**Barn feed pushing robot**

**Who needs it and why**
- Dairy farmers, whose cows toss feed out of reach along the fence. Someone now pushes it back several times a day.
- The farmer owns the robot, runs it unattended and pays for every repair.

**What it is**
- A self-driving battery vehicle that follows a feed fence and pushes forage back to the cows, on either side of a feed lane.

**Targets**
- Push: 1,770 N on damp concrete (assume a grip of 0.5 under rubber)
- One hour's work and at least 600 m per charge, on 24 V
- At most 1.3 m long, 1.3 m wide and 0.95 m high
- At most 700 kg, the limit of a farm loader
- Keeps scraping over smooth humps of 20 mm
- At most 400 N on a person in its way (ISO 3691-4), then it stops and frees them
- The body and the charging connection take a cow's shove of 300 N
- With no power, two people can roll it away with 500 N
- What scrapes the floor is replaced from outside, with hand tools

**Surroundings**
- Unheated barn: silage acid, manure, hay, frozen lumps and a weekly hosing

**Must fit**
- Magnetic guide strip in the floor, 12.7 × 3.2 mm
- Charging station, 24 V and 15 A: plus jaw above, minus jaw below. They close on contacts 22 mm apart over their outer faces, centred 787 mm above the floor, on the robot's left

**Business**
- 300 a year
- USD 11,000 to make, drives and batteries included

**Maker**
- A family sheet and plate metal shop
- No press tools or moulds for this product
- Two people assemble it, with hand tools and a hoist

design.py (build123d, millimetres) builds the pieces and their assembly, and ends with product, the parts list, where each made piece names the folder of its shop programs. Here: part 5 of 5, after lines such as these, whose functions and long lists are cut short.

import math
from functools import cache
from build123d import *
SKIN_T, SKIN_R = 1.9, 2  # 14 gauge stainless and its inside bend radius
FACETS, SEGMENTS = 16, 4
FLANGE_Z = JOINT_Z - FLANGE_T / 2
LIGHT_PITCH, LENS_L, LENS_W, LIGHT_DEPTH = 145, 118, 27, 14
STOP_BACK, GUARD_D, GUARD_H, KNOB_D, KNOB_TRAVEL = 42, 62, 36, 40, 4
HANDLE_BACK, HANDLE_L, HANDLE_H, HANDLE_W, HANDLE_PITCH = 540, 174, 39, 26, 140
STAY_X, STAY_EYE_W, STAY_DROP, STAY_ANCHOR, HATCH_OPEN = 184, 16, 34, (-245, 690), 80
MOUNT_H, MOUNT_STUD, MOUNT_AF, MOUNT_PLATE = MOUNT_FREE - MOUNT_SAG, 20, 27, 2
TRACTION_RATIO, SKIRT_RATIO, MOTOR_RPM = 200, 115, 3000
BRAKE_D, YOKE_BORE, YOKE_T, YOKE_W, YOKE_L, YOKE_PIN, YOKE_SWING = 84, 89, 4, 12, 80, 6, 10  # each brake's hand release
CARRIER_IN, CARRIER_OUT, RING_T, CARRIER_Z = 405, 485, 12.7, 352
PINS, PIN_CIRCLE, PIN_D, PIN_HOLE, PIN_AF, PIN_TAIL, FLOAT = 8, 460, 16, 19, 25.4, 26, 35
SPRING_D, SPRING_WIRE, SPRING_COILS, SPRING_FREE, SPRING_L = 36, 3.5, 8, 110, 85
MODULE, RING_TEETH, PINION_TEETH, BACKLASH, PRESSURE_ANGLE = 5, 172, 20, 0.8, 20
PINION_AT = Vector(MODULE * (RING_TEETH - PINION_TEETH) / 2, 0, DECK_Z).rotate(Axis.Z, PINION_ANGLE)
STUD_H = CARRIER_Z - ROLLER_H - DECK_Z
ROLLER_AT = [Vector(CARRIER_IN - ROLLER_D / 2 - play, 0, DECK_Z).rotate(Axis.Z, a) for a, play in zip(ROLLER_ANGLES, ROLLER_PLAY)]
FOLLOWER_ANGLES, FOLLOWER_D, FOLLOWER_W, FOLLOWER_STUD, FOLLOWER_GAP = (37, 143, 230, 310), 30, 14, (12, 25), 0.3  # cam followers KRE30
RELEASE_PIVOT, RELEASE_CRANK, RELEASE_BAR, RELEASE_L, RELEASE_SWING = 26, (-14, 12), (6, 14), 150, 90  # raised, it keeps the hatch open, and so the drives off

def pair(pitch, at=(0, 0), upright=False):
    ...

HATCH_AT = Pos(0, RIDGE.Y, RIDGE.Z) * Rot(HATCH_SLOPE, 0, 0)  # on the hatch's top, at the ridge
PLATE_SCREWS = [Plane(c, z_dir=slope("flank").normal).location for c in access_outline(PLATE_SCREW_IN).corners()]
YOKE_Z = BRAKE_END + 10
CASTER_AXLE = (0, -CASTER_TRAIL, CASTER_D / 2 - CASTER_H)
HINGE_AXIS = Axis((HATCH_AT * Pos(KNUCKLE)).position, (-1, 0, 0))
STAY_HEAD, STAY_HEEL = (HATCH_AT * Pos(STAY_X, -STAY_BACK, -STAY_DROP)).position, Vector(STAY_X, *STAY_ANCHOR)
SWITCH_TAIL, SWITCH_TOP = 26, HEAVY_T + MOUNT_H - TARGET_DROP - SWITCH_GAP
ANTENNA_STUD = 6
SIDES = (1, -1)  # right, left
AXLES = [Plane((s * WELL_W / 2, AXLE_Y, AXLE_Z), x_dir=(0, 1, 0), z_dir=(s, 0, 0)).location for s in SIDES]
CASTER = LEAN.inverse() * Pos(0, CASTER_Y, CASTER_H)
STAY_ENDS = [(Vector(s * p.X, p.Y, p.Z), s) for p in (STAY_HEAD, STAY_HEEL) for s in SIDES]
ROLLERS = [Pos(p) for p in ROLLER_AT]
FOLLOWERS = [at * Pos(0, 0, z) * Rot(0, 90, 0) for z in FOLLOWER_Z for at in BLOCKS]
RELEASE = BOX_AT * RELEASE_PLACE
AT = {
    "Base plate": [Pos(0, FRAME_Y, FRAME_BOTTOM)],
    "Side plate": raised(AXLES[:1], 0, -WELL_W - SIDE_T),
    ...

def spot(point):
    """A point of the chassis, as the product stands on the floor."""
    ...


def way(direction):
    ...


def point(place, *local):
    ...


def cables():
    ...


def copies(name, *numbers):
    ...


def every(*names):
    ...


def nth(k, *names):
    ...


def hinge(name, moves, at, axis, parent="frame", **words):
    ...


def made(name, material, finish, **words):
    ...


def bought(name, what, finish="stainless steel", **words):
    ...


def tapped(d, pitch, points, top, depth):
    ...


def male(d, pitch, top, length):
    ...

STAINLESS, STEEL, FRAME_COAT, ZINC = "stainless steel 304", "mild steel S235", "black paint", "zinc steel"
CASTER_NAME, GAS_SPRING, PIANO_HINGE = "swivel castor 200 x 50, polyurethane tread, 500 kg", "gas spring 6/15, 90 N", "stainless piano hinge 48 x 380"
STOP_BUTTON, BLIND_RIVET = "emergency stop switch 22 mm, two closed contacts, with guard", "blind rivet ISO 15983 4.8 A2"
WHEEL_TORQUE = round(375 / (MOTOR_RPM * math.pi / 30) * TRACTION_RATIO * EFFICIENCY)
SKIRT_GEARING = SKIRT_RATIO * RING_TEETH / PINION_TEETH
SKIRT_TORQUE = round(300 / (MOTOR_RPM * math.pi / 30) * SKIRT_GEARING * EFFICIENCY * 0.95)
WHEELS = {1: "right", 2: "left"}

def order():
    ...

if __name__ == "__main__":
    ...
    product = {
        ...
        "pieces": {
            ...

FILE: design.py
            **bought("Antenna", "Wi-Fi dome antenna 2.4 GHz, M6 stud, with coaxial lead", "black plastic", grams=10, threads=male(6, 0.75, 0, ANTENNA_STUD)),
            **made("Cover post", STEEL, ZINC),
            **bought("Post screw", "ISO4762 M12x55"),
            **bought("Fork washer", "ISO7089 M8"),
            **bought("Fork screw", "ISO4017 M8x25"),
            **made("Switch plate", STAINLESS, "stainless steel"),
            **bought("Prop nut", "ISO4032 M6"),
            **bought("Prop screw", "ISO4017 M6x40"),
            **bought("Collision switch", "inductive proximity switch M12, 6 mm on all metals, 24 V", "nickel", grams=30, threads=male(12, 1, SWITCH_TOP, SWITCH_TOP)),
            **bought("Rubber mount", "rubber buffer 30 x 40, 40 Shore A, M8 stud and insert, with spanner flats", "black rubber", material="rubber", grams=65, threads=male(8, 1.25, 0, MOUNT_STUD) + tapped(8, 1.25, [(0, 0)], MOUNT_H, 10)),
            **bought("Mount nut", "ISO7040 M8"),
            **bought("Foot screw", "ISO4017 M8x12"),
            **bought("Target screw", "ISO4017 M6x20"),
            **bought("Target nut", "ISO4032 M6"),
            **made("Right front foot", STAINLESS, "stainless steel"),
            **made("Left front foot", STAINLESS, "stainless steel"),
            **made("Right rear foot", STAINLESS, "stainless steel"),
            **made("Left rear foot", STAINLESS, "stainless steel"),
            **made("Nose panel", STAINLESS, "stainless steel"),
            **made("Right panel", STAINLESS, "stainless steel"),
            **made("Left panel", STAINLESS, "stainless steel"),
            **made("Rear panel", STAINLESS, "stainless steel"),
            **made("Nose corner", STAINLESS, "stainless steel"),
            **made("Side corner", STAINLESS, "stainless steel"),
            **made("Quarter corner", STAINLESS, "stainless steel"),
            **made("Access plate", STAINLESS, "stainless steel"),
            **made("Arm plate", STAINLESS, "stainless steel"),
            **made("Arm collar", STAINLESS, "stainless steel"),
            **bought("Cover rivet", BLIND_RIVET, material=STAINLESS, set=True),
            **bought("Foot rivet", BLIND_RIVET, material=STAINLESS, set=True),
            **bought("Plate nut", "CLINCH M5", material="hardened stainless steel 420"),  # the kind made for stainless sheet
            **bought("Plate screw", "ISO7380 M5x8"),
            **bought("Light bar", "sealed LED light bar 24 V 2 W, green and blue", "#46f08c plastic", grams=60, threads=tapped(4, 0.7, pair(LIGHT_PITCH), -SKIN_T, 10)),
            **bought("Light screw", "ISO7380 M4x10"),
            **bought("Push button", "push button 22 mm 24 V, IP67", grams=40, threads=male(22, 1.5, 0, 14)),
            **bought("Panel nut", "panel nut M22x1.5", "nickel", grams=5, threads=tapped(22, 1.5, [(0, 0)], 4, 4)),
            **made("Hatch", STAINLESS, "stainless steel"),
            **made("Hatch rib", STAINLESS, "stainless steel"),
            **bought("Hatch leaf", PIANO_HINGE, material=STAINLESS),
            **bought("Fixed leaf", PIANO_HINGE, material=STAINLESS),
            **bought("Hinge rivet", BLIND_RIVET, material=STAINLESS, set=True),
            **bought("Stop guard", STOP_BUTTON, "#f0c814 plastic", grams=70, threads=male(22, 1.5, 0, 14)),
            **bought("Stop knob", STOP_BUTTON, "#c0281e plastic", grams=15),
            **bought("Handle", "bridge handle 140, polyamide, M8 inserts", "black plastic", grams=90, threads=tapped(8, 1.25, pair(HANDLE_PITCH), 12, 12)),
            **bought("Handle screw", "ISO7380 M8x12"),
            **made("Hatch catch", "stainless spring steel 301", "stainless steel", flexible=True),
            **bought("Catch rivet", BLIND_RIVET, material=STAINLESS, set=True),
            **made("Stay bracket", STAINLESS, "stainless steel"),
            **bought("Stay rivet", BLIND_RIVET, material=STAINLESS, set=True),
            **bought("Stay tube", GAS_SPRING, "black paint", grams=90),
            **bought("Stay rod", GAS_SPRING, "chrome", grams=50),
            **bought("Stay pin", "shoulder screw ISO 7379 8x16 M6", threads=male(6, 1, 0, 11)),
            **bought("Stay nut", "ISO7040 M6"),
        },
        "bodies": {
            "frame": every("Base plate"),
            **{f"{side} wheel": nth(k, "Axle", "Wheel hub", "Tyre", "Tyre band", "Seal sleeve", "End washer", "Lock washer", "End screw", "Traction output")
               + [copy for n in (2 * k - 1, 2 * k) for copy in nth(n, "Axle bearing inner", "Gearbox key", "Hub key")] for k, side in WHEELS.items()},
            **{f"{side} rotor": nth(k, "Traction rotor", "Traction input") for k, side in WHEELS.items()},
            **{f"{side} yoke": nth(k, "Brake yoke") for k, side in WHEELS.items()},
            "release lever": every("Release lever"),
            "caster fork": every("Caster fork"),
            "caster wheel": every("Caster wheel"),
            "carrier": every("Carrier ring", "Gear ring", "Drive pin", "Pin washer", "Pin screw"),
            "skirt": every("Lower segment", "Upper segment", "Flange sector", "Seam rivet", "Flange rivet", "Band half", "Band washer", "Band bolt", "Hoop sector", "Nut strip", "Hoop splice", "Splice washer", "Splice screw",
                           "Pin bush", "Pin spring"),
            "pinion": every("Pinion", "Pinion key", "Skirt output") + nth(3, "End washer", "Lock washer", "End screw"),
            "skirt rotor": every("Skirt rotor", "Skirt input"),
            **{f"roller {k}": nth(k, "Roller") + copies("Roller bearing outer", 2 * k - 1, 2 * k) for k in range(1, len(ROLLERS) + 1)},
            **{f"follower {k}": nth(k, "Follower roller") for k in range(1, len(FOLLOWERS) + 1)},
            "hatch": every("Hatch", "Hatch rib", "Hatch leaf", "Stop guard", "Handle", "Handle screw", "Hatch catch", "Catch rivet", "Stay bracket", "Stay rivet") + copies("Panel nut", 3) + copies("Stay pin", 1, 2) + copies("Stay nut", 1, 2),
            "stop knob": every("Stop knob"),
            **{f"{side} stay {part}": nth(k, f"Stay {part}") for k, side in WHEELS.items() for part in ("rod", "tube")},
        },
        "joins": [
            # Threads that have no locknut or lock washer go in with medium threadlocker, except in acetal
            # MIG fillets on the frame, left out for 150 behind each gearbox; TIG on the arm and the hoop's quarters; spot welds under the hatch
            *[[plate, other, "weld"] for plate in every("Side plate", "Front wall", "Rear wall") for other in every("Base plate", "Deck")],
            *[[side, wall, "weld"] for side in every("Side plate") for wall in every("Front wall", "Rear wall")],
            ["Shelf ledge-1", "Front wall-1", "weld"], ["Shelf ledge-2", "Rear wall-1", "weld"], ["Caster pad-1", "Deck-1", "weld"],
            ["Arm post-1", "Arm foot-1", "weld"], ["Arm cap-1", "Arm post-1", "weld"], *[[piece, "Hatch-1", "weld"] for piece in every("Hatch leaf", "Hatch rib")],
            *[[*nth(k, *parts), "press"] for k in WHEELS for parts in (("Tyre band", "Wheel hub"), ("Axle seal", "Axle housing"))],
            *[[strip_copy, f"Hoop sector-{k // (FACETS // SEGMENTS) + 1}", "weld"] for k, strip_copy in enumerate(every("Nut strip"))],
            *[[bush, f"Flange sector-{(k - 1) % PINS // 2 + 1}", "snap"] for k, bush in enumerate(every("Pin bush"))],
            *[[dowel, "Deck-1", "press"] for dowel in every("Dowel")],
            *[[*nth(k, "Axle circlip", "Axle housing"), "snap"] for k in WHEELS],
            *[[*nth(k, "Tyre", "Tyre band"), "glue"] for k in WHEELS],  # vulcanised by the tyre's maker
            *[[ring, f"Axle-{k // 2 + 1}", "press"] for k, ring in enumerate(every("Axle bearing inner"))],
            *[[ring, f"Roller-{k // 2 + 1}", "press"] for k, ring in enumerate(every("Roller bearing outer"))],
            *[[pad, f"Battery strap-{k // 2 + 1}", "glue"] for k, pad in enumerate(every("Strap pad"))],
            *[[cap, f"Battery-{k}", "press"] for cap, k in zip(every("Pole cap", "Corner pole cap", "Straight pole cap"), (3, 1, 4, 2, 1, 3, 2, 4))],
            ["Lid gasket-1", "Control box-1", "glue"], ["Sensor gasket-1", "Sensor bracket-1", "glue"], *[[guard, "Deck-1", "glue"] for guard in every("Slot guard")],
            ["Arm collar-1", "Arm plate-1", "rests"],
            # Self-clinching studs, standoffs and nuts: pressed until the sheet flows into their grooves
            *[[stud, f"Battery strap-{k // 2 + 1}", "press"] for k, stud in enumerate(every("Strap stud"))],
            *[[insert, "Control box-1", "press"] for insert in every("Box stud", "Standoff", "Lid nut")],
            *[[nut, "Right panel-1" if k < len(PLATE_SCREWS) else "Left panel-1", "press"] for k, nut in enumerate(every("Plate nut"))],
        ],
        "joints": [
            *[hinge(f"{side} {part}", f"{side} {part}", AXLES[k - 1].position, (-1, 0, 0)) for k, side in WHEELS.items() for part in ("wheel", "rotor")],
            hinge("caster swivel", "caster fork", CASTER.position, Plane(CASTER).z_dir),
            hinge("caster wheel", "caster wheel", point(CASTER, CASTER_AXLE), (-1, 0, 0), "caster fork"),
            hinge("skirt", "carrier", (0, 0, CARRIER_Z), (0, 0, 1)),
            # The pins' hexagons carry the skirt. The band is set down until its lip flexes on the floor in front, with about 15 kg; it is drawn just touching
            {"name": "skirt float", "type": "slide", "on": "carrier", "moves": "skirt", "at": spot((0, 0, FLANGE_Z)), "axis": way((0, 0, 1)), "range": [0, FLOAT], "holds_by": "load"},
            *[hinge(name, name, PINION_AT, (0, 0, 1)) for name in ("pinion", "skirt rotor")],
            *[hinge(f"roller {k}", f"roller {k}", at + Vector(0, 0, STUD_H), (0, 0, 1)) for k, at in enumerate(ROLLER_AT, 1)],
            *[hinge(f"follower {k}", f"follower {k}", point(at, 0, 0, FOLLOWER_W / 2), Plane(at).z_dir) for k, at in enumerate(FOLLOWERS, 1)],
            hinge("hatch", "hatch", HINGE_AXIS.position, HINGE_AXIS.direction, range=[0, HATCH_OPEN], holds_by=nth(1, "Stay tube", "Stay rod")),
            hinge("brake release", "release lever", point(RELEASE, 0, 0, RELEASE_PIVOT), (0, 1, 0), range=[0, RELEASE_SWING], after={"hatch": HATCH_OPEN}, holds_by=every("Release base", "Release lever")),
            *[hinge(f"{side} yoke", f"{side} yoke", point(AXLES[k - 1], 0, 0, YOKE_Z), (0, 0, SIDES[k - 1]), range=[0, YOKE_SWING]) for k, side in WHEELS.items()],
            *[hinge(f"{side} stay", f"{side} stay rod", STAY_ENDS[k + 1][0], (1, 0, 0)) for k, side in WHEELS.items()],
            *[{"name": f"{side} stay stroke", "type": "slide", "on": f"{side} stay rod", "moves": f"{side} stay tube", "at": spot(STAY_ENDS[k + 1][0]), "axis": way(STAY_HEAD - STAY_HEEL)} for k, side in WHEELS.items()],
            {"name": "stop", "type": "slide", "on": "hatch", "moves": "stop knob", "at": spot(AT["Stop knob"][0].position), "axis": way(-Plane(HATCH_AT).z_dir), "range": [0, KNOB_TRAVEL],
             "holds_by": every("Stop guard", "Stop knob")},
        ],
        "loops": [{"between": [f"{side} stay tube", "hatch"], "at": spot(STAY_ENDS[k - 1][0]), "axis": [1, 0, 0]} for k, side in WHEELS.items()],
        "stops": [
            {"joint": "skirt float", "at": 0, "between": ["Pin bush-2", "Drive pin-2"]},
            {"joint": "skirt float", "at": FLOAT, "between": ["Pin bush-2", "Pin washer-2"]},
            {"joint": "hatch", "at": 0, "between": ["Hatch-1", "Right panel-1"]},
            {"joint": "hatch", "at": HATCH_OPEN, "between": nth(1, "Stay rod", "Stay tube")},
            *[{"joint": "brake release", "at": end, "between": every("Release lever", "Release base")} for end in (0, RELEASE_SWING)],
            *[{"joint": "stop", "at": end, "between": every("Stop knob", "Stop guard")} for end in (0, KNOB_TRAVEL)],
        ],
        "bends": [["Hatch catch-1", "Rear panel-1"]],
        "springs": [{"copy": spring, "from": ["skirt", spot(at.position)], "to": ["carrier", spot(point(at, 0, 0, SPRING_L))]} for spring, at in zip(every("Pin spring"), AT["Pin spring"])],
        "couples": [
            *[{"follows": f"{side} rotor", "drive": f"{side} wheel", "ratio": TRACTION_RATIO, "between": nth(k, "Traction input", "Traction output"), "unit": True} for k, side in WHEELS.items()],
            {"follows": "pinion", "drive": "skirt", "ratio": RING_TEETH / PINION_TEETH, "between": ["Pinion-1", "Gear ring-1"]},
            {"follows": "skirt rotor", "drive": "pinion", "ratio": SKIRT_RATIO, "between": ["Skirt input-1", "Skirt output-1"], "unit": True},
            *[{"follows": f"{side} yoke", "drive": "brake release", "ratio": YOKE_SWING / RELEASE_SWING, "between": [f"Brake yoke-{k}", "Release lever-1"], "cable": True} for k, side in WHEELS.items()],
            # The rollers and the cam followers are idlers: they turn freely with the carrier, and drive nothing
        ],
        "drives": [
            *[{"joint": f"{side} wheel", "by": nth(k, "Traction motor", "Traction rotor"), "rated": WHEEL_TORQUE, "peak": 2 * WHEEL_TORQUE, "speed": 6 * MOTOR_RPM / TRACTION_RATIO, "brake": True} for k, side in WHEELS.items()],
            {"joint": "skirt", "by": ["Skirt motor-1", "Skirt rotor-1"], "rated": SKIRT_TORQUE, "peak": round(1.3 * SKIRT_TORQUE), "speed": round(6 * MOTOR_RPM / SKIRT_GEARING, 1), "brake": False},
        ],
        "rolls": {"along": [0, 1, 0], "wheels": [["right wheel", "Tyre-1"], ["left wheel", "Tyre-2"], ["caster wheel", "Caster wheel-1"]]},
        # Supply rails
        #   24 V, 120 Ah: four 12 V batteries, two in series and two such in parallel, through the 80 A fuse and the disconnect (16 mm2).
        #   24 V, 15 A in: the arm's upper (plus) and lower (minus) contact, through the charge diode (4 mm2).
        #   24 V, 80 A switched: the contactor, to the traction driver (10 mm2) and through a 30 A fuse to the skirt driver (4 mm2); the busbar is the return.
        #   24 V, 5 A logic: from ahead of the contactor through a 5 A fuse (1 mm2) to the control board, which has its own 3 A fuse and makes 5 V and 3.3 V.
        # Loads and inputs
        #   Traction motors, 20 A rated and 40 A peak: the two 60 A channels of the traction driver (orange, 2 x 4 mm2); their encoders: the same driver (green).
        #   Skirt motor, 16 A rated: the skirt driver (orange, 2 x 4 mm2). Both drivers hang on the board's CAN bus (violet).
        #   Brakes, 0.5 A each: the board's two brake outputs (black). Contactor coil, 0.4 A, with its mirror contact and the drivers' precharge: the board's coil socket (grey).
        #   Front junction block and its trunk: stop button, sensor bar (24 V and CAN), two lights, two collision switches; each port has 24 V, 0 V and two lines.
        #   Rear junction block and its trunk: two push buttons, two lights, two collision switches. Hatch switch: the board's hatch socket (yellow).
        #   Antenna: a coaxial lead down the arm to the box's side (black). Every lead from outside ends in a keyed plug at the box, whose lid stays shut.
        #   The board's sockets: supply, Mini-Fit Jr of 2 poles; the others Micro-Fit, with 2 poles for each brake, 4 hatch, 6 coil, 8 bus, 10 rear and 12 front.
        # Stop circuit, which needs no program
        #   Each of the board's two force-guided relays is held in by one contact of the stop button, one output of the hatch switch and two diagonal collision switches.
        #   Their contacts, in series, feed the contactor's coil, the brakes and the drivers' enable; the controller starts only when both relays and the contactor have fallen out.
        #   A push on the cover from any side takes the targets off the switches, and so does lifting it; a broken lead reads the same.
        #   When its enable falls, the traction driver shorts the motors at once, ahead of the brakes.
        # Backing off
        #   After a bump, and only once both relays and the contactor have fallen out, the controller may fire a 3 s timer in each channel, which bridges its collision switches but not the stop button or the hatch switch.
        #   Either timer also pulls the traction driver's creep input (violet): 30 mm/s, and only against its last travel. The robot backs off until the cover is centred, and then waits ten seconds.
        #   Without power, the lever under the hatch lifts both brakes; the gearboxes turn backward, and about 450 N on the skirt rolls the robot away.
        "cables": cables(),
        "order": order(),
        "show": [
            {"light": True, "seconds": 0.3},
            {"move": {"roll": 400, "skirt": -36}, "seconds": 2, "steady": True},
            {"move": {"roll": 520, "skirt": -47, "skirt float": FLOAT}, "seconds": 0.6, "steady": True},
            {"move": {"roll": 640, "skirt": -58, "skirt float": 0}, "seconds": 0.6, "steady": True},
            {"move": {"roll": 400, "skirt": -36, "caster swivel": 180}, "seconds": 1.2},
            {"move": {"hatch": HATCH_OPEN}, "seconds": 1},
            {"move": {"hatch": 0}, "seconds": 0.8},
        ],
        "spec": {
            "size": [1137, 1168, 845], "grams": 610000, "volts": 24, "watts": 1050, "run_hours": 1,
            "loads": [{"on": "Lower segment-3", "newtons": 1770, "way": [0, -1, 0]}],
        },
    }
